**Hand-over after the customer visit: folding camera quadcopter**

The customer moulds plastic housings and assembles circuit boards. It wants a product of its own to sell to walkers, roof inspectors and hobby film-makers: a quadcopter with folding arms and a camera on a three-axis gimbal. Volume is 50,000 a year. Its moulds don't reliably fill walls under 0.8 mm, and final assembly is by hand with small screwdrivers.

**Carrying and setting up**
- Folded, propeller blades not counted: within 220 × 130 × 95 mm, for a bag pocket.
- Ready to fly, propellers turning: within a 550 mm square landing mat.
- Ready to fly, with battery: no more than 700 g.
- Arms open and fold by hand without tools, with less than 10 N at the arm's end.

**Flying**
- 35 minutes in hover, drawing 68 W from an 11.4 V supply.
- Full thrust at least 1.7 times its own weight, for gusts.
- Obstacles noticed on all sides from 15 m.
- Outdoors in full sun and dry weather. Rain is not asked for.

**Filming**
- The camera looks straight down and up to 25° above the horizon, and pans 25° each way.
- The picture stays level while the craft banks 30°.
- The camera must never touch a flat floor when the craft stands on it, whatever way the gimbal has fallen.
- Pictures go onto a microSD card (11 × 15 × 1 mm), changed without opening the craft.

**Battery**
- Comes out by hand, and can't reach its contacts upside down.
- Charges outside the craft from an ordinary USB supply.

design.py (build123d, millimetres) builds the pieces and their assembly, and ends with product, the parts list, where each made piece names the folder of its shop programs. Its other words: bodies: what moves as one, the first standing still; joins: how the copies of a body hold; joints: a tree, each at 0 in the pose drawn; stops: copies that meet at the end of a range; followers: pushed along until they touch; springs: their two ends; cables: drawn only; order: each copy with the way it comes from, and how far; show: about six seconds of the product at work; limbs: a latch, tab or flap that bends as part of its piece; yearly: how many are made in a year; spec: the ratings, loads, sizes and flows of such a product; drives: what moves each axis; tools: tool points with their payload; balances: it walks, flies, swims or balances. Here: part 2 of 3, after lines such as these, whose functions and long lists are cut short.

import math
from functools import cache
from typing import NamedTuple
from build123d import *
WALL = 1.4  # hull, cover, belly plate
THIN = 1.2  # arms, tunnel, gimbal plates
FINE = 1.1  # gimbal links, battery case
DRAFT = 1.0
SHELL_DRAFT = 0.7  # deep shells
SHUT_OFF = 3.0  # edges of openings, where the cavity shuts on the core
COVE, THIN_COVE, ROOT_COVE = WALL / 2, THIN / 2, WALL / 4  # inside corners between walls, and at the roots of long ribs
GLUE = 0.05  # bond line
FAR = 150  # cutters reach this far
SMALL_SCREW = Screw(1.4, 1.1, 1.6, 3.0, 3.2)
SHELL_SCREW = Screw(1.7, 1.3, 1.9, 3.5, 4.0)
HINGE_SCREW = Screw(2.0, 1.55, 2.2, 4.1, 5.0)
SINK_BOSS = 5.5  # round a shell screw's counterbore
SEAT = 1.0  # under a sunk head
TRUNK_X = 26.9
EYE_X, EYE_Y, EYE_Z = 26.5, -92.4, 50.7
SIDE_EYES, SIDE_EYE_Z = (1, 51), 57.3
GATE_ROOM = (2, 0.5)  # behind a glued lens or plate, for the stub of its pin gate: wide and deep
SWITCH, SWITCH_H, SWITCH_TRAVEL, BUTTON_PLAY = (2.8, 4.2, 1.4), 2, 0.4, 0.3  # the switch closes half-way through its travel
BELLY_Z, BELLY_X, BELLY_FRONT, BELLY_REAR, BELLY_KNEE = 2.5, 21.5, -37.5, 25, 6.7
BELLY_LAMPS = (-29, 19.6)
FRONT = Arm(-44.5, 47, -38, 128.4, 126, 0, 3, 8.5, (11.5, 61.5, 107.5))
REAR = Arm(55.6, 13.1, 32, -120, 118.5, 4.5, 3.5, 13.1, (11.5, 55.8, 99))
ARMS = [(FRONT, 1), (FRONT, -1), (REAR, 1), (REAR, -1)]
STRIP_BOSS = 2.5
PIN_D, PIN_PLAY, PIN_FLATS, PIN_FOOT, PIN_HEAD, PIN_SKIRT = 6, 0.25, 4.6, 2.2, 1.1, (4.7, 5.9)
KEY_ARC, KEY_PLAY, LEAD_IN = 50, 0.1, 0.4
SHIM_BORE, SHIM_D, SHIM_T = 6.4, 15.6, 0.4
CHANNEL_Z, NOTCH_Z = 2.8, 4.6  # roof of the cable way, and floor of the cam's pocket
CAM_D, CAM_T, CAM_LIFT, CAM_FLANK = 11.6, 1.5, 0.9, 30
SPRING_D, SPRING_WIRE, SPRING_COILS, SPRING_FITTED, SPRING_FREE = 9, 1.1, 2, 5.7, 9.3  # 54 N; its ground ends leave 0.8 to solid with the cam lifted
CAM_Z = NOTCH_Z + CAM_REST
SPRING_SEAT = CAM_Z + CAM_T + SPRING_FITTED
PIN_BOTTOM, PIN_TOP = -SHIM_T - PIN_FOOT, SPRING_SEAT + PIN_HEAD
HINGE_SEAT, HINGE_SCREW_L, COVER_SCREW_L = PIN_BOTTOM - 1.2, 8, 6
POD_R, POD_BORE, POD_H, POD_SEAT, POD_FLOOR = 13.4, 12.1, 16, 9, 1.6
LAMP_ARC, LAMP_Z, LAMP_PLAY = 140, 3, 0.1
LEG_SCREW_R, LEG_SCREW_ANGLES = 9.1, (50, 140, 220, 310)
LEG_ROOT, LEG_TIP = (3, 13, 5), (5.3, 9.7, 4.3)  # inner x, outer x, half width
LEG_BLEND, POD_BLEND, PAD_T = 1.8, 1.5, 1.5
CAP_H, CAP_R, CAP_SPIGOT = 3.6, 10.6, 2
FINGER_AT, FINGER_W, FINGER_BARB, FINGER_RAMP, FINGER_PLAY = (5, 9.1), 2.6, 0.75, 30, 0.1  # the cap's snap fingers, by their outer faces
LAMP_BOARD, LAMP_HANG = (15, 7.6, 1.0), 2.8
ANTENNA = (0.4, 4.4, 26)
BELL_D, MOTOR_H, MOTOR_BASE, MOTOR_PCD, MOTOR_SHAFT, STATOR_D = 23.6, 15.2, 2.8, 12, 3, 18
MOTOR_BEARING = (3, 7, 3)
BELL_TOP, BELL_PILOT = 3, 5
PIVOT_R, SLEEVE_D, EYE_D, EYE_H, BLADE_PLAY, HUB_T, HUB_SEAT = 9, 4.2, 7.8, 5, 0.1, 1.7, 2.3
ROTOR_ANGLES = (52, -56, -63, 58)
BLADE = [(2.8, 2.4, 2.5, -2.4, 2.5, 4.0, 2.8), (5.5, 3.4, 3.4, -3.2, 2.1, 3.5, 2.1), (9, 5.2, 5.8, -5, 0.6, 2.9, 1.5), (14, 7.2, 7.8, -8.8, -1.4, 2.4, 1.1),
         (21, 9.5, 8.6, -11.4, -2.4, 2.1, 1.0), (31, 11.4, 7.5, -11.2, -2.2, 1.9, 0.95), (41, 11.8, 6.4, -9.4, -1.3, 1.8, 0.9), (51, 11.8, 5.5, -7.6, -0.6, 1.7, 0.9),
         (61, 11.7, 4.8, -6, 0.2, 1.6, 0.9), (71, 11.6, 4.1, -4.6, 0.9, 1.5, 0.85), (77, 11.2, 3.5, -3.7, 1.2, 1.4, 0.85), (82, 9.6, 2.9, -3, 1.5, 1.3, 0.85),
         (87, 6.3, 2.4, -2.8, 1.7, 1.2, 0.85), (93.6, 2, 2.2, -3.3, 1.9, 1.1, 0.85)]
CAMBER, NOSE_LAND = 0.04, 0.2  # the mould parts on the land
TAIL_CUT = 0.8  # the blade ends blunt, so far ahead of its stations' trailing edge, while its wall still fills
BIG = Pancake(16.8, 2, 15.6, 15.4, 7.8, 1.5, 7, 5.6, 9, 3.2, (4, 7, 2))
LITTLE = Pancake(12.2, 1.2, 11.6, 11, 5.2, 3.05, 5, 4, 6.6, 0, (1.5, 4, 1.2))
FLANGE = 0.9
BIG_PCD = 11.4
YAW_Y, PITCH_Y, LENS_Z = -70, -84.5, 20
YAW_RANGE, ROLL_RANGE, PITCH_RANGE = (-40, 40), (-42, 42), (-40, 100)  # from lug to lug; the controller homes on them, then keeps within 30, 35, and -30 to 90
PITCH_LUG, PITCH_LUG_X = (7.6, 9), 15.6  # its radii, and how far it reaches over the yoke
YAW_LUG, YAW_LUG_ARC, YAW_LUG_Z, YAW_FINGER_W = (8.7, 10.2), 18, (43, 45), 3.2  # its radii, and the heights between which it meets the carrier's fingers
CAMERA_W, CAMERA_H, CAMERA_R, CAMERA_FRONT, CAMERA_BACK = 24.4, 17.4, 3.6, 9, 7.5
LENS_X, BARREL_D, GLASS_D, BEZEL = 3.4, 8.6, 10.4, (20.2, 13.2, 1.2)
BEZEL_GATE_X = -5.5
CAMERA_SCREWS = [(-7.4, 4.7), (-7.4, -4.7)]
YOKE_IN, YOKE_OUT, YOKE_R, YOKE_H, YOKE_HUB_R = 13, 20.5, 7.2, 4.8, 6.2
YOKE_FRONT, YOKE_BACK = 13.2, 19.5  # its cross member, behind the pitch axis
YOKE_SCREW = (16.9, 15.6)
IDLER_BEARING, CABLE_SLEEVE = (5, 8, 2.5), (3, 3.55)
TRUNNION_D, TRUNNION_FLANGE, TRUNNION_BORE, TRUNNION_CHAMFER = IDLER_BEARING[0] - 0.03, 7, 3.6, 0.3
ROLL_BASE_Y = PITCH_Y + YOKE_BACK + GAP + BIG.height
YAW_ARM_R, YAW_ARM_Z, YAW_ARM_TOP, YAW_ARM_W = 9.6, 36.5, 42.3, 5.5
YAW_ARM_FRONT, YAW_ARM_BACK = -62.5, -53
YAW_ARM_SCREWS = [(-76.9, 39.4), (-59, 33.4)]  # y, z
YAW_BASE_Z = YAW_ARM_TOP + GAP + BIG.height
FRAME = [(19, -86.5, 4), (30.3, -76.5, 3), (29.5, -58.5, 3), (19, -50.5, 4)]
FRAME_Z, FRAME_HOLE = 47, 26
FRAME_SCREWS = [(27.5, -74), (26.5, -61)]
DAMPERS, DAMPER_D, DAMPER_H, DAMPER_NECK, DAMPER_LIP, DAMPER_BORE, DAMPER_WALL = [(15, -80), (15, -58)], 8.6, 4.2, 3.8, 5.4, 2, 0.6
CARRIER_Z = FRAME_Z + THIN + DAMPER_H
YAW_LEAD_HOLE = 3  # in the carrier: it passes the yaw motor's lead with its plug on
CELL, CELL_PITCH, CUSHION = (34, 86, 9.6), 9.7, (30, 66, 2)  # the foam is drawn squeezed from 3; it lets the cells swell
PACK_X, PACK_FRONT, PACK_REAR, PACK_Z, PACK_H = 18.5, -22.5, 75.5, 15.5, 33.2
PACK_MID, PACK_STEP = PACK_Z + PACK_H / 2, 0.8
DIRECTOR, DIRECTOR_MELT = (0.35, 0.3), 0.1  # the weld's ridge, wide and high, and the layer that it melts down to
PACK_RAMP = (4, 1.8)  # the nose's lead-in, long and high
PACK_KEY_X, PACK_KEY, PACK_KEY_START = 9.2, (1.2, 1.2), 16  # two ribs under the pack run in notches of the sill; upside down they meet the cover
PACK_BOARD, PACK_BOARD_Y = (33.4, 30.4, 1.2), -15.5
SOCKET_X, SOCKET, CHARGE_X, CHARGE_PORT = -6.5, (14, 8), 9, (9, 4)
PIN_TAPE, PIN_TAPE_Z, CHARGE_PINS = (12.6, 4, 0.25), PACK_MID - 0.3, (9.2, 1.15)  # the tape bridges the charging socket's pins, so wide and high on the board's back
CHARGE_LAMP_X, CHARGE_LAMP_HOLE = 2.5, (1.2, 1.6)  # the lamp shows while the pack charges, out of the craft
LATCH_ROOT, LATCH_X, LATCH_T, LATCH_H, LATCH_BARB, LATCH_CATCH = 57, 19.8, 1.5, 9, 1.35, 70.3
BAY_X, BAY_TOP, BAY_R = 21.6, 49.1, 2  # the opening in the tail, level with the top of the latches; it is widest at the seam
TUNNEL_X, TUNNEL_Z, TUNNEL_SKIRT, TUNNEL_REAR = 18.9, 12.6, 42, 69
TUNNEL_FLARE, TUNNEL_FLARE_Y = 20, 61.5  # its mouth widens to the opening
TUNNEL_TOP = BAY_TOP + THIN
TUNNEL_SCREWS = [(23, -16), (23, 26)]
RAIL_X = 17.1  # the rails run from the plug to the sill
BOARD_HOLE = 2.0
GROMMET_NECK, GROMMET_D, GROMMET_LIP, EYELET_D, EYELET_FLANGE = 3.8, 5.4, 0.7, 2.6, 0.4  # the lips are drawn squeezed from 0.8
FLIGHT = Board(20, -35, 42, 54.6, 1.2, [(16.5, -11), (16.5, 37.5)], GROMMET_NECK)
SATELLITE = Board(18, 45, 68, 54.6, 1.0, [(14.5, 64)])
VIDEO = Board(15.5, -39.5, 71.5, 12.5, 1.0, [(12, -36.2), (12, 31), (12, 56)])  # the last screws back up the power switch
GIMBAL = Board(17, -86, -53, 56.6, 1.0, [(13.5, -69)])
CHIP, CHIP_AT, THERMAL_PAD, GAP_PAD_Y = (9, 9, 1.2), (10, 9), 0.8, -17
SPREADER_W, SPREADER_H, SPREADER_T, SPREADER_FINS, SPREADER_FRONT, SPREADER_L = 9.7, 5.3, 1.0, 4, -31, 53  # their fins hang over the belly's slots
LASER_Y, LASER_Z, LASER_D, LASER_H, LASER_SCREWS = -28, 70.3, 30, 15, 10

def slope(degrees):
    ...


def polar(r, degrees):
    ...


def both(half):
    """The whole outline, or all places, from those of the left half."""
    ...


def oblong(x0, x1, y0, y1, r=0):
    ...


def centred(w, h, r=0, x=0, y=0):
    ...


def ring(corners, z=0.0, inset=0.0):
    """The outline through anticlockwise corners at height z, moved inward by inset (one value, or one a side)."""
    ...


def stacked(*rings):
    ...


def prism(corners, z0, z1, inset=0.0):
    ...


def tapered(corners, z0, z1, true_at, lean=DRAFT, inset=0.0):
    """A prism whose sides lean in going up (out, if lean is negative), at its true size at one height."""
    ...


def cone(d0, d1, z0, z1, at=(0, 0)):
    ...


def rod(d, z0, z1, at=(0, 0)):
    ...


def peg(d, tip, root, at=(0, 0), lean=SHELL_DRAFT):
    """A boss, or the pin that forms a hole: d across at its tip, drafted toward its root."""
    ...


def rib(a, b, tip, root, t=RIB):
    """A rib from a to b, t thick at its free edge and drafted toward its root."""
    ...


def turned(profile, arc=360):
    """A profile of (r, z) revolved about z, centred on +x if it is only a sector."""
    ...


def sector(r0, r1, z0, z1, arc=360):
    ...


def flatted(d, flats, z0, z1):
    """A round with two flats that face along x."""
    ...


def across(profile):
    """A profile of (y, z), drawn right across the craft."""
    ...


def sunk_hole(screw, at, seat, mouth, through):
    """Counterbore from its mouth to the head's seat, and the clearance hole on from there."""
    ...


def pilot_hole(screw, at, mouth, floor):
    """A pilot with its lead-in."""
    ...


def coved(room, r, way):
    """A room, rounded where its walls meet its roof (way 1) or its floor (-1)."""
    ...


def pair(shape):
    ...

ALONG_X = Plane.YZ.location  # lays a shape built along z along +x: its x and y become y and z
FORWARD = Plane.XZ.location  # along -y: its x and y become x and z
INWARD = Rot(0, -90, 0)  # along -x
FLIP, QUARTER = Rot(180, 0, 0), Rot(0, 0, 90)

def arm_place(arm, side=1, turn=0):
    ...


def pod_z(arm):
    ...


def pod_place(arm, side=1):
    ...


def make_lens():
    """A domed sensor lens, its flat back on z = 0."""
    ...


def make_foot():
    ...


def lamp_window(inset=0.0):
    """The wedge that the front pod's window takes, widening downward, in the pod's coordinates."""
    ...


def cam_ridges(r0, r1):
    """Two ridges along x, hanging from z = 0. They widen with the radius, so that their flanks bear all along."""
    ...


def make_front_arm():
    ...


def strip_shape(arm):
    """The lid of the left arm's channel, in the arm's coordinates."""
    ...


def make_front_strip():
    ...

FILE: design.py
def make_right_rear_strip():
    with BuildPart() as strip:
        add(strip_shape(REAR).mirror(Plane.XZ))
    return strip.part


LEG_LENGTH = FRONT.z + pod_z(FRONT) - PAD_T
ANTENNA_LEAN = math.degrees(math.atan2(LEG_ROOT[0] + THIN + 0.1 - LEG_TIP[0] - FINE, LEG_LENGTH + WALL - 1.9))  # it lies on the leg's inner wall


def leg_outline(sizes, r):
    return oblong(sizes[0], sizes[1], -sizes[2], sizes[2], r)


def leg_hollow():
    return stacked(ring(leg_outline(LEG_TIP, 1.5), 2 - LEG_LENGTH, FINE), ring(leg_outline(LEG_ROOT, 3), WALL + 0.1, THIN + 0.1))


def leg_sinks():
    return [hole for a in LEG_SCREW_ANGLES for hole in sunk_hole(SHELL_SCREW, polar(LEG_SCREW_R, a), STRIP_BOSS - SEAT, -LEG_BLEND - 1, STRIP_BOSS + 0.1)]


def leg_blend():
    """Where the leg flows into the pod's bottom."""
    rings = [ring(leg_outline(LEG_ROOT, 3), z * LEG_BLEND, inset * LEG_BLEND) for z, inset in ((-1.6, 0.2), (-0.55, -0.15), (0.1, -1))]
    return Solid.make_loft(rings) & cone(2 * POD_R - 1.4, 2 * POD_R - 0.6, -2 * LEG_BLEND, 1)


def make_leg():
    """The front pod's bottom with its hollow leg, in the pod's coordinates."""
    with BuildPart() as leg:
        add(rod(2 * POD_BORE - 0.2, 0, WALL))
        add(turned([(POD_BORE - 0.5, 0), (POD_R - 0.3, 0), (POD_R, 0.3), (POD_R, LAMP_Z), (POD_BORE, LAMP_Z), (POD_BORE, WALL), (POD_BORE - 0.5, WALL)], 180) & lamp_window(LAMP_PLAY))
        add([peg(SINK_BOSS, STRIP_BOSS, 0.5, polar(LEG_SCREW_R, a)) for a in LEG_SCREW_ANGLES])
        add(stacked(ring(leg_outline(LEG_TIP, 1.5), -LEG_LENGTH), ring(leg_outline(LEG_ROOT, 3), 0.4)))
        add(leg_blend())
        add(leg_hollow(), mode=Mode.SUBTRACT)
        add(leg_sinks(), mode=Mode.SUBTRACT)
    return leg.part


PAD = centred(LEG_TIP[1] - LEG_TIP[0], 2 * LEG_TIP[2], 1.5)


def make_leg_pad():
    with BuildPart() as pad:
        extrude(Face(ring(PAD)), PAD_T)
    return pad.part


LAMP_H = POD_SEAT - POD_FLOOR - LAMP_Z - GLUE


def make_lamp_lens():
    with BuildPart() as lens:
        add(turned([(POD_BORE + 0.05, 0), (POD_R - 0.1, 0), (POD_R - 0.05, LAMP_H / 2), (POD_R - 0.1, LAMP_H), (POD_BORE + 0.05, LAMP_H), (POD_BORE, LAMP_H / 2)], LAMP_ARC))
        add(Pos(0, 0, -LAMP_Z) * lamp_window(LAMP_PLAY), mode=Mode.INTERSECT)
    return lens.part


def cap_finger():
    """It passes the pod's floor and catches over it, in a gap of the motor's base; the barb is ramped both ways, so the cap can be prised off"""
    x, y = FINGER_AT
    catch, foot = POD_SEAT - FINGER_PLAY * slope(FINGER_RAMP), WALL / 2 - CAP_H
    side = [(y - FINE - 0.2, foot), (y + 0.3, foot), (y + 1.3, -0.8), (y + 1.3, CAP_SPIGOT), (y, CAP_SPIGOT), (y, catch), (y + FINGER_BARB, catch + FINGER_BARB * slope(FINGER_RAMP)), (y + FINGER_BARB, catch + 0.8),
            (y - 0.2, catch + 2.2), (y - FINE + 0.1, catch + 2.2)]
    finger = ALONG_X * prism(side, x - FINGER_W, x + FINGER_W)
    return finger & tapered(centred(FINGER_W, 2 * POD_R, 0, x), foot - 1, POD_H, POD_SEAT, SHELL_DRAFT) & rod(2 * POD_BORE - 0.6, foot - 1, POD_H)


def make_pod_cap():
    """The rear pod's lamp cap, its shoulder on z = 0."""
    spigot = POD_BORE - 0.12
    with BuildPart() as cap:
        add(turned([(0, 0.25 - CAP_H), (CAP_R - 1.6, 0.25 - CAP_H), (CAP_R - 1.3, -CAP_H), (CAP_R, -CAP_H), (POD_R, -0.7), (POD_R, 0), (spigot, 0), (spigot - 0.03, CAP_SPIGOT), (spigot - 1.05, CAP_SPIGOT),
                    (spigot - 1.15, -1.1), (CAP_R - 0.7, WALL - CAP_H), (0, WALL - CAP_H)]))
        add([cap_finger(), cap_finger().mirror(Plane.XZ)])
    return cap.part


def make_antenna():
    with BuildPart() as strip:
        Box(*ANTENNA, align=(Align.MIN, Align.CENTER, Align.MAX))
    return strip.part


def key_wedges(grow, levels):
    """Two wedges across the cam's ridges, through levels of (z, inset)."""
    outline = [(0, 0), polar(CAM_D, -KEY_ARC / 2), polar(CAM_D, KEY_ARC / 2)]
    wedge = stacked(*(ring(outline, z, inset - grow) for z, inset in levels))
    return [Rot(0, 0, angle) * wedge for angle in (90, 270)]


def make_cam():
    """A greased face cam, its two ridges below z = 0; of steel, as it spans them under the spring for good.
    The pin's legs key it at the rim, where it can't bind and fits only as its ridges repeat."""
    bore = (PIN_D + PIN_PLAY) / 2 + 0.05
    with BuildPart() as cam:
        add(turned([(bore, 0), (CAM_D / 2, 0), (CAM_D / 2, CAM_T), (bore + 0.2, CAM_T), (bore, CAM_T - 0.2)]))
        add(cam_ridges(bore + 0.1, CAM_D / 2 - 0.6))
        add([wedge & sector(PIN_SKIRT[0] - 0.1, CAM_D, -1, CAM_T + 1) for wedge in key_wedges(KEY_PLAY, [(-0.5, 0), (CAM_T + 0.5, 0)])], mode=Mode.SUBTRACT)
    return cam.part


def make_hinge_pin():
    """The arm's axle, z = 0 at the root's underside: its flatted foot stands in the hull, its head seats the spring, and two legs of its skirt key the cam."""
    (inner, outer), r, lean = PIN_SKIRT, PIN_D / 2, slope(0.55)
    tip, hem = NOTCH_Z + 0.25, CAM_Z + CAM_T + CAM_LIFT + 0.2
    taper = (SPRING_SEAT - tip) * lean
    flat = [(PIN_FLATS / 2 - LEAD_IN - 0.1, PIN_BOTTOM - 0.1), (PIN_D, PIN_BOTTOM - 0.1), (PIN_D, -0.2), (PIN_FLATS / 2, -0.2), (PIN_FLATS / 2, PIN_BOTTOM + LEAD_IN)]
    with BuildPart() as pin:
        add(turned([(0, PIN_BOTTOM), (r - LEAD_IN, PIN_BOTTOM), (r + (PIN_BOTTOM + LEAD_IN) * lean, PIN_BOTTOM + LEAD_IN), (r + SPRING_SEAT * lean, SPRING_SEAT), (inner, SPRING_SEAT),
                    (inner + taper, tip), (outer - taper - 0.01, tip), (outer, PIN_TOP - LEAD_IN), (outer - LEAD_IN, PIN_TOP), (0, PIN_TOP)]))
        add(sector(inner - 0.5, outer + 1, tip - 0.1, hem) - key_wedges(0, [(tip - 0.2, LEAD_IN + 0.2), (tip + LEAD_IN, 0), (hem + 1, 0)]), mode=Mode.SUBTRACT)
        add(pair(FORWARD * prism(flat, -PIN_D, PIN_D)), mode=Mode.SUBTRACT)
        add(hinge_pin_pilots(), mode=Mode.SUBTRACT)
    return pin.part


def hinge_pin_pilots():
    """For the hinge's own screw from below, and the cover's from above."""
    return [pilot_hole(HINGE_SCREW, (0, 0), PIN_BOTTOM, HINGE_SEAT + HINGE_SCREW_L + 0.55), pilot_hole(SHELL_SCREW, (0, 0), PIN_TOP, PIN_TOP + SEAT - COVER_SCREW_L - 0.55)]


def tube_shape(bore, outside, length):
    with BuildPart() as tube:
        with BuildSketch():
            Circle(outside / 2)
            Circle(bore / 2, mode=Mode.SUBTRACT)
        extrude(amount=length)
    return tube.part


def make_spring():
    return tube_shape(SPRING_D - 2 * SPRING_WIRE, SPRING_D, SPRING_FITTED)


def make_shim():
    return tube_shape(SHIM_BORE, SHIM_D, SHIM_T)


# Rotor motors (bought) and propellers

MOTOR_BEARING_Z = (1.6, 8.6)


def bearing_shape(bore, outside, width):
    """A shielded ball bearing on z = 0."""
    with BuildPart() as bearing:
        add(tube_shape(bore + 0.04, outside, width))
        step = (outside - bore) / 8
        add([Pos(0, 0, z) * tube_shape(bore + 2 * step, outside - 2 * step, 0.15) for z in (0, width - 0.15)], mode=Mode.SUBTRACT)
    return bearing.part


def stator_shape(bore, outside, z0, z1, teeth):
    """A wound stator: the ring, the coils, and the tips of the teeth."""
    inner, outer = bore / 2 + 0.4, outside / 2
    step = (outer - inner) / 6
    with BuildPart() as stator:
        add(Pos(0, 0, z0 + step) * tube_shape(bore, bore + 1.1, z1 - z0 - 2 * step))
        with PolarLocations(0, teeth):
            add(turned([(inner, z0 + step / 2), (inner + step / 2, z0), (outer - 2 * step, z0), (outer - step, z0 + step), (outer, z0 + step),
                        (outer, z1 - step), (outer - step, z1 - step), (outer - 2 * step, z1), (inner + step / 2, z1), (inner, z1 - step / 2)], 0.82 * 360 / teeth))
    return stator.part


def magnet_sectors(bore, outside, z0, z1, poles):
    magnet = sector(bore / 2, outside / 2, z0, z1, 0.8 * 360 / poles)
    return [Rot(0, 0, k * 360 / poles) * magnet for k in range(poles)]


def make_motor_base():
    with BuildPart() as base:
        add(rod(BELL_D - 1.6, 0, MOTOR_BASE))
        add(rod(MOTOR_BEARING[1] + 1.4, 0, MOTOR_BEARING_Z[1] + MOTOR_BEARING[2]))
        add(rod(MOTOR_BEARING[1], -1, MOTOR_BEARING_Z[0] + MOTOR_BEARING[2]), mode=Mode.SUBTRACT)
        add([rod(MOTOR_BEARING[1] - 1, 0, MOTOR_H), rod(MOTOR_BEARING[1], MOTOR_BEARING_Z[1], MOTOR_H)], mode=Mode.SUBTRACT)
        add([rod(2, -1, MOTOR_BASE + 1, polar(MOTOR_PCD / 2, a)) for a in (0, 120, 240)], mode=Mode.SUBTRACT)
        add([Rot(0, 0, a) * prism(oblong(6.5, BELL_D, -3, 3, 1.5), -1, MOTOR_BASE + 1) for a in (60, 180, 300)], mode=Mode.SUBTRACT)
    return base.part


def make_motor_stator():
    return stator_shape(MOTOR_BEARING[1] + 1.4, STATOR_D, MOTOR_BASE + 0.6, MOTOR_H - BELL_TOP - 0.6, 12)


def make_motor_bearing():
    return bearing_shape(*MOTOR_BEARING)


def make_motor_bell():
    """The bell with its fourteen magnets, shaft and circlip."""
    skirt, under = MOTOR_BASE + 0.5, MOTOR_H - BELL_TOP
    with BuildPart() as bell:
        add(turned([(BELL_D / 2 - 1, skirt), (BELL_D / 2, skirt), (BELL_D / 2, MOTOR_H - 0.5), (BELL_D / 2 - 0.5, MOTOR_H), (BELL_PILOT / 2, MOTOR_H), (BELL_PILOT / 2, MOTOR_H + 3.7), (0, MOTOR_H + 4),
                    (0, 0.4), (MOTOR_SHAFT / 2, 0.4), (MOTOR_SHAFT / 2, 1), (2.6, 1), (2.6, MOTOR_BEARING_Z[0] - 0.05), (MOTOR_SHAFT / 2, MOTOR_BEARING_Z[0] - 0.05),
                    (MOTOR_SHAFT / 2, under - 0.55), (2.2, under - 0.55), (2.2, under), (BELL_D / 2 - 1, under)]))
        add(magnet_sectors(STATOR_D + 0.5, BELL_D - 1.8, skirt + 0.6, under - 1, 14))
        vent = turned([(5, under - 0.1), (9.8, under - 0.1), (9.8, MOTOR_H + 1), (5, MOTOR_H + 1)], 42)
        add([Rot(0, 0, a) * vent for a in (62, 118, 242, 298)], mode=Mode.SUBTRACT)
        add([rod(2, under - 0.1, MOTOR_H + 1, (x, 0)) for x in (PIVOT_R, -PIVOT_R)], mode=Mode.SUBTRACT)
    return bell.part


HUB_H = EYE_H + 2 * BLADE_PLAY


def hub_pocket():
    return peg(BELL_PILOT + 0.05, HUB_H, -0.1)


def make_hub():
    """A bridge over both blade roots: its sleeves are their pivots, its middle sits on the bell's pilot."""
    with BuildPart() as hub:
        with BuildSketch(Plane.XY.offset(HUB_H)):
            SlotCenterToCenter(2 * PIVOT_R, EYE_D + 1.2)
        extrude(amount=HUB_T)
        chamfer(hub.edges().group_by(Axis.Z)[-1], 0.5)
        add(peg(EYE_D, 0, HUB_H))
        add([peg(SLEEVE_D - 0.1, 0, HUB_H, (x, 0), 0.55) for x in (PIVOT_R, -PIVOT_R)])
        add(hub_pocket(), mode=Mode.SUBTRACT)
        add([peg(2.15, 0, HUB_H + HUB_T, (x, 0), 0.55) for x in (PIVOT_R, -PIVOT_R)], mode=Mode.SUBTRACT)
    return hub.part


def make_hub_seat():
    """The plate between the bell and the blade roots."""
    with BuildPart() as seat:
        with BuildSketch():
            SlotCenterToCenter(2 * PIVOT_R, EYE_D)
            Circle(BELL_PILOT / 2 + 3)
            Circle(BELL_PILOT / 2 + 0.05, mode=Mode.SUBTRACT)
            with GridLocations(2 * PIVOT_R, 0, 2, 1):
                Circle(1.1, mode=Mode.SUBTRACT)
        extrude(amount=HUB_SEAT)
    return seat.part


def blade_line(station, way):
    """From the round nose to the blunt trailing edge: the aerofoil's upper face (way 1), its lower face (-1), or the camber line (0)."""
    x, lead_y, lead_z, trail_y, trail_z, thickness, land = station
    lead, trail, up = Vector(x, lead_y, lead_z), Vector(x, trail_y, trail_z), Vector(0, 0, way / 2)
    crown = lead + (trail - lead) * 0.45 + Vector(0, 0, 2.25 * CAMBER * max(lead_y - trail_y - 5, 0))
    end, swell = trail + (crown - trail).normalized() * TAIL_CUT, up * (4 * thickness / 3 - land / 6)
    nose = lead + (swell if way else (trail - lead) / 50)
    return [Edge.make_bezier(lead + up * NOSE_LAND, nose, crown + swell, end + up * land)]


@cache
def make_ccw_blade():
    """A blade along +x from its eye, for a rotor that turns anticlockwise."""
    sections = []
    for station in BLADE:
        top, bottom = (blade_line(station, way) for way in (1, -1))
        sections.append(Wire([*bottom, Edge.make_line(bottom[-1] @ 1, top[-1] @ 1), *top, Edge.make_line(top[0] @ 0, bottom[0] @ 0)]))
    with BuildPart() as blade:
        add(Solid.make_loft(sections))
        add(turned([(0, 0), (EYE_D / 2 - 0.05, 0), (EYE_D / 2, EYE_H / 2), (EYE_D / 2 - 0.05, EYE_H), (0, EYE_H)]))
        add(peg(SLEEVE_D + 0.1, -0.1, EYE_H + 0.1, lean=0.55), mode=Mode.SUBTRACT)
    return blade.part


def make_cw_blade():
    with BuildPart() as blade:
        add(make_ccw_blade().mirror(Plane.XZ))
    return blade.part


# Gimbal motors (bought)

def pancake_bearing_z(motor):
    return 0.5, motor.height - 1.3 - motor.bearing[2]


def pancake_base(motor):
    outside, width = motor.bearing[1:]
    low, high = pancake_bearing_z(motor)
    with BuildPart() as base:
        add(flatted(motor.base_d, motor.base_flats, 0, motor.base_h))
        add(rod(outside + 1, 0, high + width))
        add([rod(outside, -1, low + width), rod(outside - 0.8, 0, motor.height), rod(outside, high, motor.height)], mode=Mode.SUBTRACT)
        add(prism(oblong(-0.8, 0.8, outside / 2 + 0.8, motor.base_d), -1, motor.base_h + 0.1), mode=Mode.SUBTRACT)  # for the lead
        if motor.bore:
            add([rod(1.6, -1, motor.base_h + 0.1, polar(BIG_PCD / 2, a)) for a in (30, 150, 270)], mode=Mode.SUBTRACT)
    return base.part


def pancake_stator(motor):
    return stator_shape(motor.bearing[1] + 1, motor.rotor_d - 2.2, motor.base_h + 0.3, motor.height - 1.1, 9)


def pancake_rotor(motor):
    shaft, bore, r, top = motor.bearing[0] / 2, motor.bore / 2, motor.rotor_d / 2, motor.height
    skirt, end = motor.base_h + 0.3, motor.height + motor.neck
    with BuildPart() as rotor:
        add(turned([(bore, 0.1), (shaft + 0.5, 0.1), (shaft + 0.5, 0.45), (shaft, 0.45), (shaft, top - 1.25), (shaft + 0.4, top - 1.25), (shaft + 0.4, top - 0.8),
                    (r - 0.4, top - 0.8), (r - 0.4, skirt), (r, skirt), (r, top), (bore, top)]))
        add(magnet_sectors(motor.rotor_d - 1.9, motor.rotor_d - 0.6, skirt + 0.2, top - 1, 12))
        add([flatted(motor.neck_d, motor.neck_flats, top, end), rod(motor.flange_d, end, end + FLANGE)])
        if motor.bore:
            add(rod(motor.bore, 0, end + 2), mode=Mode.SUBTRACT)
    return rotor.part


def neck_seat(motor, z0, z1):
    return flatted(motor.neck_d + 2 * GLUE, motor.neck_flats + 2 * GLUE, z0, z1)


def drum(r, z0, z1, edge):
    """A barrel about z with bevelled edges; its ends are slightly domed, for draft across its axis."""
    dome = (r - edge - 1) * slope(1.5)
    return turned([(0, z0), (1, z0), (r - edge, z0 + dome), (r, z0 + dome + edge), (r, z1 - dome - edge), (r - edge, z1 - dome), (1, z1), (0, z1)])


# Gimbal links: each is a pair of half shells

def camera_body(depth, wall=0.0):
    """Half of the camera, from its split on z = 0."""
    outline, edge = centred(CAMERA_W, CAMERA_H, CAMERA_R), 1 - 0.6 * wall
    top = depth - wall - (BEZEL[2] if wall and depth == CAMERA_FRONT else 0)
    return stacked(ring(outline, -wall, wall), ring(outline, top - edge, wall + depth * slope(DRAFT)), ring(outline, top, wall + depth * slope(DRAFT) + edge))


def camera_axle_seats():
    """In a half's own coordinates, where the pitch axis runs along x."""
    return [ALONG_X * Rot(0, 0, 90) * neck_seat(LITTLE, CAMERA_W / 2 - 2, CAMERA_W), ALONG_X * rod(IDLER_BEARING[0] + 2 * GLUE, -CAMERA_W, 2 - CAMERA_W / 2)]


def camera_sinks():
    return [hole for at in CAMERA_SCREWS for hole in sunk_hole(SMALL_SCREW, at, 1.5, CAMERA_BACK + 1, -0.1)]


def make_camera_front():
    with BuildPart() as front:
        add(camera_body(CAMERA_FRONT))
        add(camera_body(CAMERA_FRONT, FINE), mode=Mode.SUBTRACT)
        add([peg(SMALL_SCREW.boss, 0, CAMERA_FRONT - 1.5, at) for at in CAMERA_SCREWS])
        add([pilot_hole(SMALL_SCREW, at, 0, 5.5) for at in CAMERA_SCREWS], mode=Mode.SUBTRACT)
        add(prism(centred(*BEZEL[:2], 2.8), CAMERA_FRONT - BEZEL[2], CAMERA_FRONT + 1, -0.1), mode=Mode.SUBTRACT)
        add([rod(BARREL_D + 2 * GLUE, 5, CAMERA_FRONT, (LENS_X, 0)), rod(GATE_ROOM[0], 5, CAMERA_FRONT, (BEZEL_GATE_X, 0))], mode=Mode.SUBTRACT)
        add(camera_axle_seats(), mode=Mode.SUBTRACT)
    return front.part


def pitch_lug():
    """On the back half's top corner: looking up, its sloping face lands on the yoke; looking down, its face in the split meets the yoke's lug."""
    cos, sin = polar(1, -PITCH_RANGE[0])
    (inner, outer), sloping = PITCH_LUG, [(-r, (r * cos - YOKE_H) / sin) for r in PITCH_LUG]
    return ALONG_X * prism([(-outer, 0), (-inner, 0), *sloping], -PITCH_LUG_X, CAMERA_R - CAMERA_W / 2 - 1)


def make_camera_back():
    with BuildPart() as back:
        add(camera_body(CAMERA_BACK))
        add(camera_body(CAMERA_BACK, FINE), mode=Mode.SUBTRACT)
        add(pitch_lug())
        add([peg(SMALL_SCREW.sink + 1.8, 0, CAMERA_BACK - 0.7, at) for at in CAMERA_SCREWS])
        add([rib((x, y), (x, math.copysign(CAMERA_H / 2 - 0.7, y)), 0.3, CAMERA_BACK - 1, 2.4) for x, y in CAMERA_SCREWS])
        add([rib((LENS_X - 5, y), (LENS_X + 5, y), SENSOR_BACK, CAMERA_BACK - 0.7) for y in (4.5, -4.5)])  # the sensor board bears here
        add(camera_sinks(), mode=Mode.SUBTRACT)
        add(camera_axle_seats(), mode=Mode.SUBTRACT)
    return back.part


SENSOR_BACK = 5  # of the camera module, behind the pitch axis


def make_camera_module():
    """Sensor board, holder and M8 lens, looking along +z."""
    with BuildPart() as module:
        add(prism(centred(13, 13, 1.5), -SENSOR_BACK, 1 - SENSOR_BACK))
        add(prism(centred(10.4, 10.4, 1), 1 - SENSOR_BACK, 1))
        add(turned([(0, 1), (BARREL_D / 2 + 0.5, 1), (BARREL_D / 2 + 0.5, CAMERA_FRONT - BEZEL[2] - FINE), (BARREL_D / 2, CAMERA_FRONT - BEZEL[2] - FINE), (BARREL_D / 2, CAMERA_FRONT - 1.4),
                    (BARREL_D / 2 - 0.6, CAMERA_FRONT - 1.4), (1.6, CAMERA_FRONT - 2.4), (0, CAMERA_FRONT - 2)]))
    return module.part


def make_bezel():
    """The camera's face plate, round its lens."""
    with BuildPart() as bezel:
        with BuildSketch():
            RectangleRounded(*BEZEL[:2], 2.8)
            with Locations((LENS_X, 0)):
                Circle(GLASS_D / 2 + GLUE, mode=Mode.SUBTRACT)
        extrude(amount=BEZEL[2])
    return bezel.part


def make_glass():
    with BuildPart() as glass:
        Cylinder(GLASS_D / 2, BEZEL[2], align=(Align.CENTER, Align.CENTER, Align.MIN))
    return glass.part


TRUNNION_START = CAMERA_W / 2 - FINE - GLUE - FLANGE
TRUNNION_L = round(YOKE_IN + IDLER_BEARING[2] + 0.3 - TRUNNION_START, 1)


def make_trunnion():
    """A hollow pin on z, flange first; the camera's cable runs through it."""
    r = TRUNNION_D / 2
    with BuildPart() as pin:
        add(turned([(TRUNNION_BORE / 2, 0), (TRUNNION_FLANGE / 2, 0), (TRUNNION_FLANGE / 2, FLANGE), (r, FLANGE), (r, TRUNNION_L - TRUNNION_CHAMFER), (r - TRUNNION_CHAMFER, TRUNNION_L), (TRUNNION_BORE / 2, TRUNNION_L)]))
    return pin.part


def make_idler_ring(inner):
    """The bearing's inner ring, or its outer ring with the balls and shields."""
    bore, outside, width = IDLER_BEARING
    race = bore + 0.8
    return tube_shape(bore, race, width) if inner else bearing_shape(race, outside, width)


def yoke_body(wall=0.0):
    """The upper half of the yoke, origin where the pitch and roll axes cross, or the room that a wall leaves in it."""
    plan = both([(YOKE_IN - 2, YOKE_FRONT + 0.2, 1), (YOKE_IN + 0.4, YOKE_FRONT - 2, 1), (YOKE_IN + 0.4, 1), (YOKE_OUT - 0.3, 1), (YOKE_OUT - 0.3, YOKE_BACK - 3.6, 3), (YOKE_OUT - 3.6, YOKE_BACK - 0.25, 3)])
    edge, lean = 0.8 - 0.5 * wall, YOKE_H * slope(DRAFT)
    band = stacked(ring(plan, -1, wall), ring(plan, YOKE_H - wall - edge, wall + lean), ring(plan, YOKE_H - wall, wall + lean + edge))
    barrel = ALONG_X * drum(YOKE_R - wall, YOKE_IN + wall, YOKE_OUT - wall, 0.7 - 0.5 * wall)
    return band + [*pair(barrel), FORWARD * drum(YOKE_HUB_R - wall, wall - YOKE_BACK, -YOKE_FRONT - wall, 0.6 - 0.4 * wall)]


PITCH_BASE_X = YOKE_OUT - FINE - 0.1


def yoke_seats(keyed):
    """For the pitch motor, the idler bearing and the roll motor's hub. Only the lower half keys the pitch motor, so that the camera's lug can be turned in over the upper one."""
    outside, width = IDLER_BEARING[1:]
    flats = LITTLE.base_flats + 2 * GLUE if keyed else YOKE_R * 2
    return [ALONG_X * Rot(0, 0, 90) * flatted(LITTLE.base_d + 2 * GLUE, flats, PITCH_BASE_X - LITTLE.base_h - 0.2, PITCH_BASE_X + GLUE),
            ALONG_X * rod(LITTLE.rotor_d + 0.7, YOKE_IN - 1, PITCH_BASE_X - 1),
            ALONG_X * rod(outside + 2 * GLUE, -YOKE_IN - width - 0.1, 1 - YOKE_IN), ALONG_X * rod(outside - 1.2, -YOKE_IN - width - 1.5, -YOKE_IN),
            FORWARD * Rot(0, 0, 90) * neck_seat(BIG, -YOKE_BACK - 1, 2 - YOKE_BACK)]


def yoke_sinks():
    return [hole for at in both([YOKE_SCREW]) for hole in sunk_hole(SMALL_SCREW, at, 1.8, YOKE_H + 1, -0.1)]


def yoke_half(boss, keyed):
    with BuildPart() as seats:  # a wall for the idler bearing, and a flat for the pitch motor's base
        add(tapered(oblong(-YOKE_IN - 3.5, -YOKE_IN, -YOKE_R, YOKE_R - 0.8), 0, YOKE_R, 0, -DRAFT))
        if keyed:
            add(prism(oblong(PITCH_BASE_X - LITTLE.base_h - 0.1, PITCH_BASE_X + 0.3, -3.5, 3.5), 0, YOKE_R))
        add(yoke_body(FINE / 2), mode=Mode.INTERSECT)
    with BuildPart() as half:
        add(yoke_body())
        add(yoke_body(FINE), mode=Mode.SUBTRACT)
        add(seats.part)
        add([peg(boss, 0, YOKE_H - 0.85, at) for at in both([YOKE_SCREW])])
        add(yoke_seats(keyed), mode=Mode.SUBTRACT)
        split(bisect_by=Plane.XY, keep=Keep.TOP)
    return half.part


def make_yoke_top():
    with BuildPart() as top:
        add(yoke_half(SMALL_SCREW.sink + 1.9, keyed=False))
        add(yoke_sinks(), mode=Mode.SUBTRACT)
    return top.part


def yoke_lug():
    """On the front of the idler's barrel, before the half is mirrored."""
    past, outer = slope(PITCH_RANGE[1] - 90), PITCH_LUG[1]
    side = [(-outer, outer * past), (-YOKE_R - 0.1, (YOKE_R + 0.1) * past), (-YOKE_R - 0.05, 0), (0.6 - YOKE_R, 0), (1.2 - YOKE_R, 3.6), (0.05 - outer, 3.4)]
    return ALONG_X * prism(side, -PITCH_LUG_X - 0.2, -YOKE_IN - 0.9)


def make_yoke_bottom():
    with BuildPart() as bottom:
        add(yoke_half(SMALL_SCREW.boss, keyed=True))
        add(yoke_lug())
        add([pilot_hole(SMALL_SCREW, at, 0, 3.8) for at in both([YOKE_SCREW])], mode=Mode.SUBTRACT)
        mirror(about=Plane.XY, mode=Mode.REPLACE)
    return bottom.part


def yaw_arm_body(wall=0.0):
    """The left half of the yaw arm in the craft's coordinates, or the room that a wall leaves in it. The bevelled ledge over the yoke stops the roll."""
    bevel, lean, (cos, sin) = 0.8, YAW_ARM_W * slope(DRAFT), polar(1, ROLL_RANGE[1])
    ledge, edge = LENS_Z + (YOKE_H + (YAW_ARM_W - bevel) * sin) / cos - lean, bevel - 0.5 * wall
    side = [(YAW_Y + 2, ledge), (YAW_ARM_FRONT + 1, ledge), (YAW_ARM_FRONT + 1, LENS_Z + 3), (YAW_ARM_BACK - 0.3, LENS_Z + 3),
            (YAW_ARM_BACK - 0.3, YAW_ARM_TOP - 0.3, 5), (YAW_Y + 2, YAW_ARM_TOP - 0.3)]
    band = ALONG_X * stacked(ring(side, -1, wall), ring(side, YAW_ARM_W - wall - edge, wall + lean), ring(side, YAW_ARM_W - wall, wall + lean + edge))
    return band + [Pos(0, YAW_Y) * drum(YAW_ARM_R - wall, YAW_ARM_Z + wall, YAW_ARM_TOP - wall, 0.6 - 0.4 * wall),
                   Pos(0, 0, LENS_Z) * FORWARD * drum(YAW_ARM_R + 0.2 - wall, wall - YAW_ARM_BACK, -YAW_ARM_FRONT - wall, 1 - 0.6 * wall)]


def yaw_arm_seats():
    """For the yaw motor's hub, and the roll motor's base and rotor."""
    roll = Pos(0, ROLL_BASE_Y, LENS_Z) * FORWARD
    return [Pos(0, YAW_Y) * neck_seat(BIG, YAW_ARM_TOP - 2, YAW_ARM_TOP + 1), roll * flatted(BIG.base_d + 2 * GLUE, BIG.base_flats + 2 * GLUE, -GLUE, BIG.base_h + 0.1),
            roll * rod(BIG.rotor_d + 0.7, BIG.base_h, BIG.height), roll * rod(BIG.base_d - 2.4, -1.5, 0.5)]


def yaw_arm_sinks():
    """The front counterbore opens through the drum's side."""
    y, z = YAW_ARM_SCREWS[0]
    notch = tapered(centred(4, SMALL_SCREW.sink - 0.1, 0, y - 2, z), 1.4, YAW_ARM_R + 1, 1.4, -SHELL_DRAFT)
    return [ALONG_X * hole for hole in (notch, *(hole for at in YAW_ARM_SCREWS for hole in sunk_hole(SMALL_SCREW, at, 1.4, YAW_ARM_R + 1, -0.1)))]

def yaw_arm_half(boss):
    with BuildPart() as inside:
        add([ALONG_X * peg(boss, 0, YAW_ARM_R, at) for at in YAW_ARM_SCREWS])
        seat = oblong(ROLL_BASE_Y - BIG.base_h + 0.1, ROLL_BASE_Y + FINE, LENS_Z - YAW_ARM_R - 1, LENS_Z + YAW_ARM_R)
        add(ALONG_X * tapered(seat, -1, YAW_ARM_R + 1, 0, -SHELL_DRAFT))  # seat of the roll motor
        add(yaw_arm_body(FINE / 2), mode=Mode.INTERSECT)
    with BuildPart() as half:
        add(yaw_arm_body())
        add(yaw_arm_body(FINE), mode=Mode.SUBTRACT)
        add(inside.part)
        add(Pos(0, YAW_Y) * QUARTER * sector(*YAW_LUG, YAW_ARM_TOP - 0.9, YAW_LUG_Z[1], YAW_LUG_ARC))
        add(yaw_arm_seats(), mode=Mode.SUBTRACT)
        split(bisect_by=Plane.YZ, keep=Keep.TOP)
    return half.part


def make_yaw_arm_left():
    with BuildPart() as left:
        add(yaw_arm_half(SMALL_SCREW.sink + 1.9))
        add(yaw_arm_sinks(), mode=Mode.SUBTRACT)
    return left.part


def make_yaw_arm_right():
    with BuildPart() as right:
        add(yaw_arm_half(SMALL_SCREW.boss + 0.6))
        add([ALONG_X * pilot_hole(SMALL_SCREW, at, 0, 4.3) for at in YAW_ARM_SCREWS], mode=Mode.SUBTRACT)
        mirror(about=Plane.YZ, mode=Mode.REPLACE)
    return right.part


def make_gimbal_frame():
    with BuildPart() as frame:
        with BuildSketch():
            add(Face(ring(both(FRAME))))
            with Locations((0, YAW_Y)):
                Circle(FRAME_HOLE / 2, mode=Mode.SUBTRACT)
            with Locations(both(DAMPERS)):
                Circle(DAMPER_NECK / 2, mode=Mode.SUBTRACT)
            with Locations(both(FRAME_SCREWS)):
                Circle(SHELL_SCREW.clear / 2, mode=Mode.SUBTRACT)
        extrude(amount=THIN)
        add([rib(a, b, THIN + 1.6, THIN / 2) for a, b in (((-17, -52), (17, -52)), ((-10, -85), (10, -85)), ((22, -79), (22, -56)), ((-22, -79), (-22, -56)))])
    return frame.part


CARRIER_DISH = CARRIER_Z - YAW_BASE_Z


def make_carrier():
    """The floating plate, dished down to the yaw motor, with two fingers that stop the yaw arm's lug"""
    (x, front), (_, rear) = DAMPERS
    r, tip, meets = BIG.base_d / 2, YAW_LUG_Z[0] - CARRIER_Z, YAW_LUG_Z[1] - CARRIER_Z
    finger = Pos(0, YAW_Y) * Rot(0, 0, 90 + YAW_RANGE[1] + YAW_LUG_ARC / 2) * tapered(oblong(*YAW_LUG, 0, YAW_FINGER_W), tip, 0.1, meets, -SHELL_DRAFT)
    with BuildPart() as carrier:
        with BuildSketch():
            add(Face(ring(oblong(-x - 3.8, x + 3.8, front - 3.8, rear + 3.8, 3.8))))
            with Locations(both(DAMPERS)):
                Circle(DAMPER_NECK / 2, mode=Mode.SUBTRACT)
        extrude(amount=THIN)
        add(cone(2 * r + 1.4, 2 * r + 2.6, -CARRIER_DISH, 0, (0, YAW_Y)))
        add(pair(finger))
        add(cone(2 * r - 0.8, 2 * r + 0.4, THIN - CARRIER_DISH, THIN, (0, YAW_Y)), mode=Mode.SUBTRACT)
        add([peg(SHELL_SCREW.boss, GIMBAL.z - CARRIER_Z, 0.5, at) for at in both(GIMBAL.holes)])
        add([pilot_hole(SHELL_SCREW, at, GIMBAL.z - CARRIER_Z, -0.1) for at in both(GIMBAL.holes)], mode=Mode.SUBTRACT)
        with Locations((0, YAW_Y, THIN)):
            Hole(2.5)
            with PolarLocations(BIG_PCD / 2, 3, 90):
                Hole(0.9)
            with Locations((0, -BIG_PCD / 2)):  # the yaw motor's lead
                Hole(YAW_LEAD_HOLE / 2)
    return carrier.part


def make_damper():
    """A hollow silicone ball with a neck and a lip at each end, standing on z = 0."""
    neck, lip, ball = DAMPER_NECK / 2, DAMPER_LIP / 2, DAMPER_D / 2
    end = [(lip - 0.2, DAMPER_WALL), (DAMPER_BORE / 2, DAMPER_WALL), (DAMPER_BORE / 2, -THIN - 1.2), (lip - 0.9, -THIN - 1.2), (lip, -THIN - 0.4), (lip, -THIN), (neck, -THIN), (neck, 0), (lip, 0)]
    top = [(r, DAMPER_H - z) for r, z in end]
    with BuildPart() as damper:
        with BuildSketch(Plane.XZ):
            with BuildLine():
                Polyline(*end)
                ThreePointArc(end[-1], (ball, DAMPER_H / 2), top[-1])
                Polyline(*top)
                ThreePointArc(end[0], (ball - DAMPER_WALL, DAMPER_H / 2), top[0])
            make_face()
        revolve(axis=Axis.Z)
    return damper.part


# Battery and its tunnel

PACK_OUTLINE = oblong(-PACK_X, PACK_X, PACK_FRONT, PACK_REAR, 2)


def pack_body(wall=0.0):
    """The upper half of the case from its split on z = 0, or the room that a wall leaves in it."""
    top, edge = PACK_H / 2 - wall, 0.8 - 0.65 * wall
    lean = PACK_H / 2 * slope(SHELL_DRAFT)
    (run, rise), crest = PACK_RAMP, PACK_H / 2 - 1.1 * wall
    ramp = across([(PACK_FRONT - run, crest - 2 * rise), (PACK_FRONT + 2 * run, crest + rise), (PACK_FRONT - run, crest + rise)])
    return (stacked(ring(PACK_OUTLINE, -wall, wall), ring(PACK_OUTLINE, top - edge, wall + lean), ring(PACK_OUTLINE, top, wall + lean + edge)) - ramp).solid()


def pack_ports():
    return [tapered(centred(w + 0.3, 4, 0, x, PACK_FRONT + 0.5), -1, h / 2 + 0.1, h / 2, SHUT_OFF) for x, (w, h) in ((SOCKET_X, SOCKET), (CHARGE_LAMP_X, CHARGE_LAMP_HOLE), (CHARGE_X, CHARGE_PORT))]


def pack_half(tongue=0.0):
    """The lower half has a tongue of this height, and the upper half a rebate."""
    with BuildPart() as half:
        add(pack_body())
        if tongue:
            add(tapered(PACK_OUTLINE, -tongue, 0.1, 0, -DRAFT, FINE / 2))
        else:
            add(tapered(PACK_OUTLINE, -0.1, PACK_STEP, 0, DRAFT, FINE / 2 - GLUE), mode=Mode.SUBTRACT)
        add(pack_body(FINE), mode=Mode.SUBTRACT)
        for y in (PACK_BOARD_Y + 0.75, PACK_BOARD_Y - PACK_BOARD[2] - 0.75):  # slots for the board
            add(pair(rib((PACK_X - 2.3, y), (PACK_X - 0.7, y), 1, PACK_H / 2 - 0.9, 0.9)))
        add(pack_ports(), mode=Mode.SUBTRACT)
    return half.part


def energy_director():
    """The sharp ridge along the tongue's end, which the ultrasonic weld melts."""
    (wide, high), foot, middle = DIRECTOR, DIRECTOR_MELT - PACK_STEP, 0.75 * FINE
    outside, inside = (stacked(ring(PACK_OUTLINE, foot - high, middle + way * 0.01), ring(PACK_OUTLINE, foot, middle + way * wide / 2)) for way in (-1, 1))
    return outside - inside - [Pos(0, 0, -0.5) * port for port in pack_ports()]


def latch_plan():
    """The left latch: a springy finger with a barb, and a pad to press beyond the tail."""
    x0, x1 = LATCH_X, LATCH_X + LATCH_T
    return [(PACK_X - 0.7, LATCH_ROOT - 2), (x1, LATCH_ROOT + 1), (x1, LATCH_CATCH - 5), (x1 + LATCH_BARB, LATCH_CATCH - 0.8), (x1 + LATCH_BARB, LATCH_CATCH), (x1, LATCH_CATCH),
            (x1, PACK_REAR + 3), (x0, PACK_REAR + 3), (x0, LATCH_ROOT + 2.5), (PACK_X - 0.7, LATCH_ROOT + 2)]


def make_pack_top():
    with BuildPart() as top:
        add(pack_half())
        sides = zip(latch_plan(), latch_plan()[1:] + latch_plan()[:1])  # the barb's tip leans with the edge that it catches
        add(pair(tapered(latch_plan(), 0, LATCH_H, 0, [SHUT_OFF if min(a[0], b[0]) > LATCH_X + LATCH_T else SHELL_DRAFT for a, b in sides])))
    return top.part


def make_pack_bottom():
    """Its energy director is drawn as moulded: the tip lies in the upper half's rebate, where it melts as the halves close."""
    wide, high = PACK_KEY
    key = oblong(PACK_KEY_X - wide / 2, PACK_KEY_X + wide / 2, PACK_FRONT + PACK_KEY_START, PACK_REAR - 1.5, 0.5)
    with BuildPart() as bottom:
        add(pack_half(PACK_STEP - DIRECTOR_MELT))
        add(energy_director())
        add(pair(tapered(key, PACK_H / 2 - 0.1, PACK_H / 2 + high, PACK_H / 2)))
        mirror(about=Plane.XY, mode=Mode.REPLACE)
    return bottom.part


def make_cell():
    with BuildPart() as cell:
        Box(*CELL, align=(Align.CENTER, Align.MAX, Align.MIN))
        fillet(cell.edges().filter_by(Axis.Y), 1.2)
    return cell.part


def block_shape(w, d, h):
    with BuildPart() as block:
        Box(w, d, h, align=(Align.CENTER, Align.CENTER, Align.MIN))
    return block.part


SOCKET_L = PACK_BOARD_Y - PACK_BOARD[2] - PACK_FRONT
BLADE_XS, CONTACT = (-4.5, -1.5, 1.5, 4.5), (0.8, 4.6)


def make_pack_socket():
    """Standing on its board, along +z."""
    with BuildPart() as socket:
        add(block_shape(*SOCKET, SOCKET_L))
        add([prism(centred(*CONTACT, 0, x), 0.6, SOCKET_L + 1) for x in BLADE_XS], mode=Mode.SUBTRACT)
    return socket.part


def make_pin_tape():
    """Stuck down at both ends, it keeps the middle cell's plus tab off the charging socket's pins"""
    (length, width, t), (span, rise) = PIN_TAPE, CHARGE_PINS
    with BuildPart() as tape:
        add([block_shape(length, width, t), block_shape(span + 2 * t, width, rise + t)])
        add(block_shape(span, width, rise), mode=Mode.SUBTRACT)
    return tape.part


def make_pack_plug():
    """Its face on z = 0, blades toward -z; grooves in its sides take the tunnel's wall."""
    w, h = SOCKET
    with BuildPart() as plug:
        add([Pos(0, 0, 0.15) * block_shape(w + 2.4, h, 0.65), block_shape(w - 1, h - 1, 0.5), Pos(0, 0, 0.8) * block_shape(w, h, THIN + 0.5), Pos(0, 0, THIN + 1.3) * block_shape(w + 2.4, h, 3)])
        add([prism(centred(*CONTACT, 0, x), 1.2 - SOCKET_L, 0.1) for x in BLADE_XS])
    return plug.part


TUNNEL_FRONT = PACK_FRONT - 0.9


def tunnel_body(wall=0.0):
    x, rear = TUNNEL_X + THIN, TUNNEL_REAR + 3 * wall
    plan = both([(x, TUNNEL_FRONT - THIN, 2), (x, TUNNEL_FLARE_Y), (x + (rear - TUNNEL_FLARE_Y) * slope(TUNNEL_FLARE), rear)])
    return tapered(plan, TUNNEL_Z - wall, TUNNEL_TOP - wall, BAY_TOP, 0.55, wall)


def tunnel_reliefs():
    """The walls are cut away over the video board and beside the latches."""
    rear = across([(LATCH_ROOT - 3 - TUNNEL_SKIRT * slope(SHUT_OFF), 0), (FAR, 0), (FAR, TUNNEL_SKIRT), (LATCH_ROOT - 3, TUNNEL_SKIRT)])
    return [rear, tapered(centred(2 * RAIL_X + 2.4, 6, 0, 0, TUNNEL_FRONT - 1), 0, PACK_Z + 1.5, PACK_Z, SHUT_OFF)]


def behind_tunnel():
    """The mouth leans forward, from the skirt up."""
    low, high = ((TUNNEL_REAR - (z - TUNNEL_SKIRT) * slope(SHUT_OFF), z) for z in (TUNNEL_SKIRT - 1, TUNNEL_TOP + 1))
    return across([low, (FAR, low[1]), (FAR, high[1]), high])


def plug_notch():
    """The plug slides up into it from below."""
    top = PACK_MID + SOCKET[1] / 2
    return tapered(centred(SOCKET[0] + 0.1, 5, 0, SOCKET_X, TUNNEL_FRONT - 1), 0, top, top, SHUT_OFF)


def make_tunnel():
    """The battery's tunnel, whose roof is the deck for the flight and satellite boards"""
    with BuildPart() as tunnel:
        add(tunnel_body())
        add(coved(tunnel_body(THIN), THIN_COVE, 1), mode=Mode.SUBTRACT)
        add([*tunnel_reliefs(), behind_tunnel()], mode=Mode.SUBTRACT)
        add(plug_notch(), mode=Mode.SUBTRACT)
        for x, y in TUNNEL_SCREWS:
            add(pair(prism(oblong(TUNNEL_X + 1, x + 1.9, y - 2.6, y + 2.6, 0.5), TUNNEL_Z, TUNNEL_Z + 1.3) - rod(SHELL_SCREW.clear, 0, TUNNEL_TOP, (x, y))))
        for places, top in ((FLIGHT.holes, FLIGHT.z - GROMMET_LIP), (SATELLITE.holes, SATELLITE.z)):
            add([peg(SHELL_SCREW.boss + 0.4, top, TUNNEL_TOP - 0.5, at) for at in both(places)])
            add([pilot_hole(SHELL_SCREW, at, top, BAY_TOP - 0.1) for at in both(places)], mode=Mode.SUBTRACT)
        with BuildSketch(Plane.XY.offset(BAY_TOP - 0.1)):  # vents under the flight board
            with Locations((0, 14)), GridLocations(9, 28, 3, 2):
                SlotOverall(20, 4, rotation=90)
        extrude(amount=2, mode=Mode.SUBTRACT)
    return tunnel.part


# Boards and the units on them

def plate_shape(outline, t, holes, hole_d=BOARD_HOLE):
    with BuildPart() as board:
        with BuildSketch():
            add(Face(ring(outline)))
            if holes:
                with Locations(holes):
                    Circle(hole_d / 2, mode=Mode.SUBTRACT)
        extrude(amount=t)
    return board.part


def board_outline(board):
    return oblong(-board.half, board.half, board.front, board.rear, 2)


def board_shape(board):
    return plate_shape(board_outline(board), board.t, both(board.holes), board.hole_d)


def make_flight_board():
    return board_shape(FLIGHT)


def make_satellite_board():
    return board_shape(SATELLITE)


def make_video_board():
    return board_shape(VIDEO)


def make_gimbal_board():
    return board_shape(GIMBAL)


EYELET_L = FLIGHT.t + 2 * GROMMET_LIP


def make_grommet():
    """It sits in a hole of the flight board, its lower lip on z = 0."""
    bore, neck, lip = EYELET_D / 2, GROMMET_NECK / 2, GROMMET_D / 2
    with BuildPart() as grommet:
        add(turned([(bore, 0), (lip, 0), (lip, GROMMET_LIP), (neck, GROMMET_LIP), (neck, EYELET_L - GROMMET_LIP), (lip, EYELET_L - GROMMET_LIP), (lip, EYELET_L), (bore, EYELET_L)]))
    return grommet.part


def make_eyelet():
    """The screw clamps it to the post, so that the grommet's squeeze is set."""
    with BuildPart() as eyelet:
        add(tube_shape(SHELL_SCREW.clear, EYELET_D, EYELET_L))
        add(Pos(0, 0, EYELET_L) * tube_shape(SHELL_SCREW.clear, GROMMET_D, EYELET_FLANGE))
    return eyelet.part


def make_front_lamp_board():
    """It lies parts up, so that its side-view LEDs face the lens."""
    return plate_shape(centred(*LAMP_BOARD[:2], 1), LAMP_BOARD[2], [(0, 0)])


def make_lamp_board():
    """It lies parts down, over the rear pod's cap."""
    return plate_shape(centred(*LAMP_BOARD[:2], 1), LAMP_BOARD[2], [(0, 0)])


def make_pack_board():
    return plate_shape(centred(*PACK_BOARD[:2], 1.5), PACK_BOARD[2], [])


def spreader_section():
    """A comb with rounded corners, its back on y = 0."""
    pitch, half = (SPREADER_W - SPREADER_T) / (SPREADER_FINS - 1), SPREADER_W / 2
    corners = [(-half, 0), (half, 0)]
    for x in (half - k * pitch for k in range(SPREADER_FINS)):
        corners += [(x, SPREADER_H), (x - SPREADER_T, SPREADER_H), (x - SPREADER_T, SPREADER_T), (x - pitch, SPREADER_T)]
    return [(*corner, 0.4) for corner in corners[:-2]]


def make_spreader():
    """A length of finned profile, along z."""
    with BuildPart() as spreader:
        extrude(Face(ring(spreader_section())), SPREADER_L)
    return spreader.part


def make_flow_sensor():
    with BuildPart() as sensor:
        add(block_shape(8, 8, 3))
        add(turned([(0, 3), (3, 3), (3, 6.5), (2, 7.6), (1.2, 7.6), (0, 7.3)]))
    return sensor.part


def make_height_sensor():
    with BuildPart() as sensor:
        add(block_shape(9, 5, 5.5))
        add([rod(2.4, 5, 6, (x, 0)) for x in (2.6, -2.6)], mode=Mode.SUBTRACT)
    return sensor.part


def make_switch():
    with BuildPart() as switch:
        add(block_shape(*SWITCH))
        add([rod(2.3, SWITCH[2] - 0.6 - SWITCH_TRAVEL, SWITCH[2] - 0.3), rod(1.9, SWITCH[2] - 0.5, SWITCH_H)], mode=Mode.SUBTRACT)
    return switch.part


def make_plunger():
    with BuildPart() as plunger:
        add([rod(2.2, SWITCH[2] - 0.6, SWITCH[2] - 0.3), rod(1.8, SWITCH[2] - 0.5, SWITCH_H)])
    return plunger.part


def make_laser_head():
    """A sealed scanner: its mirror turns behind the recessed band"""
    r = LASER_D / 2
    with BuildPart() as head:
        add(turned([(0, 0), (r, 0), (r, 5), (r - 1.2, 5.6), (r - 1.8, LASER_H - 3), (r - 1, LASER_H - 2.6), (r - 1, LASER_H - 1.2), (r - 2.5, LASER_H), (0, LASER_H)]))
        add([rod(SHELL_SCREW.pilot, -1, 4.5, (x, 0)) for x in (LASER_SCREWS, -LASER_SCREWS)], mode=Mode.SUBTRACT)
    return head.part


def screw_shape(d, length, head_d, head_h, point):
    """A cross-recessed pan head screw: the head bears on z = 0."""
    r = head_d / 2
    with BuildPart() as screw:
        add(turned([(0, -length), (0.1 * d if point else 0.38 * d, -length), (d / 2, (0.8 * d if point else 0.12 * d) - length), (d / 2, 0), (r, 0), (r, 0.55 * head_h), (0.66 * r, head_h), (0, head_h)]))
        add([prism(centred(*size), 0.4 * head_h, head_h + 1) for size in ((r, 0.25 * d), (0.25 * d, r))], mode=Mode.SUBTRACT)
    return screw.part


def tapping_screw(screw, length):
    return screw_shape(screw.d, length, 1.9 * screw.d, 0.83 * screw.d, True)


def machine_screw(d, length):
    return screw_shape(d, length, 2 * d, 0.8 * d, False)


# Assembly

ARM_PLACES = [arm_place(*a) for a in ARMS]
PODS = [pod_place(*a) for a in ARMS]
MOTORS = [pod * Pos(0, 0, POD_SEAT) for pod in PODS]
ROTORS = [Pos(motor.position) * Rot(0, 0, angle) for motor, angle in zip(MOTORS, ROTOR_ANGLES)]
BLADES = [[rotor * Rot(0, 0, half) * Pos(PIVOT_R, 0, MOTOR_H + HUB_SEAT + BLADE_PLAY) for half in (0, 180)] for rotor in ROTORS]
LAMP_UNDERSIDE = POD_SEAT - POD_FLOOR - LAMP_HANG - LAMP_BOARD[2]
CAMERA = Pos(0, PITCH_Y, LENS_Z)
YAW_MOTOR = Pos(0, YAW_Y, YAW_BASE_Z) * FLIP
ROLL_MOTOR = Pos(0, ROLL_BASE_Y, LENS_Z) * FORWARD
PITCH_MOTOR = CAMERA * Pos(PITCH_BASE_X, 0, 0) * INWARD
CHIPS = both([CHIP_AT])
CELL_REAR, CELL_ZS = PACK_REAR - FINE - 1, [PACK_Z + FINE + k * CELL_PITCH for k in range(3)]
CELL_TOP = CELL_ZS[-1] + CELL[2]
LEG_X = (LEG_TIP[0] + LEG_TIP[1]) / 2
LENSES = ([Pos(x, EYE_Y, EYE_Z) * FORWARD for x in (EYE_X, -EYE_X)]
          + [Rot(0, 0, turn) * Pos(TRUNK_X - 1.9, way * y, SIDE_EYE_Z) * ALONG_X for turn, way in ((0, 1), (180, -1)) for y in SIDE_EYES]
          + [Pos(0, y, BELLY_Z + 2) * FLIP for y in BELLY_LAMPS])

if __name__ == "__main__":
    front_arm, front_strip, leg, leg_pad, lamp_lens, pod_cap, antenna = make_front_arm(), make_front_strip(), make_leg(), make_leg_pad(), make_lamp_lens(), make_pod_cap(), make_antenna()
    cam, hinge_pin, spring, shim = make_cam(), make_hinge_pin(), make_spring(), make_shim()
    front_lamp_board, lamp_board, lens, foot, damper, cell, spreader = make_front_lamp_board(), make_lamp_board(), make_lens(), make_foot(), make_damper(), make_cell(), make_spreader()
    motor_base, motor_stator, motor_bearing, motor_bell = make_motor_base(), make_motor_stator(), make_motor_bearing(), make_motor_bell()
    hub, hub_seat, ccw_blade, cw_blade = make_hub(), make_hub_seat(), make_ccw_blade(), make_cw_blade()
    big_base, big_stator, big_rotor, big_bearing, little_bearing = pancake_base(BIG), pancake_stator(BIG), pancake_rotor(BIG), bearing_shape(*BIG.bearing), bearing_shape(*LITTLE.bearing)
    board_screw, screw_5, screw_6, screw_7 = (tapping_screw(SHELL_SCREW, length) for length in (4.5, 5, 6, 7))
    link_screw, hinge_screw, cover_screw = tapping_screw(SMALL_SCREW, 5), tapping_screw(HINGE_SCREW, HINGE_SCREW_L), tapping_screw(SHELL_SCREW, COVER_SCREW_L)
    motor_screw, blade_screw, yaw_screw = machine_screw(2, 4), machine_screw(2, 12), machine_screw(1.6, 3)
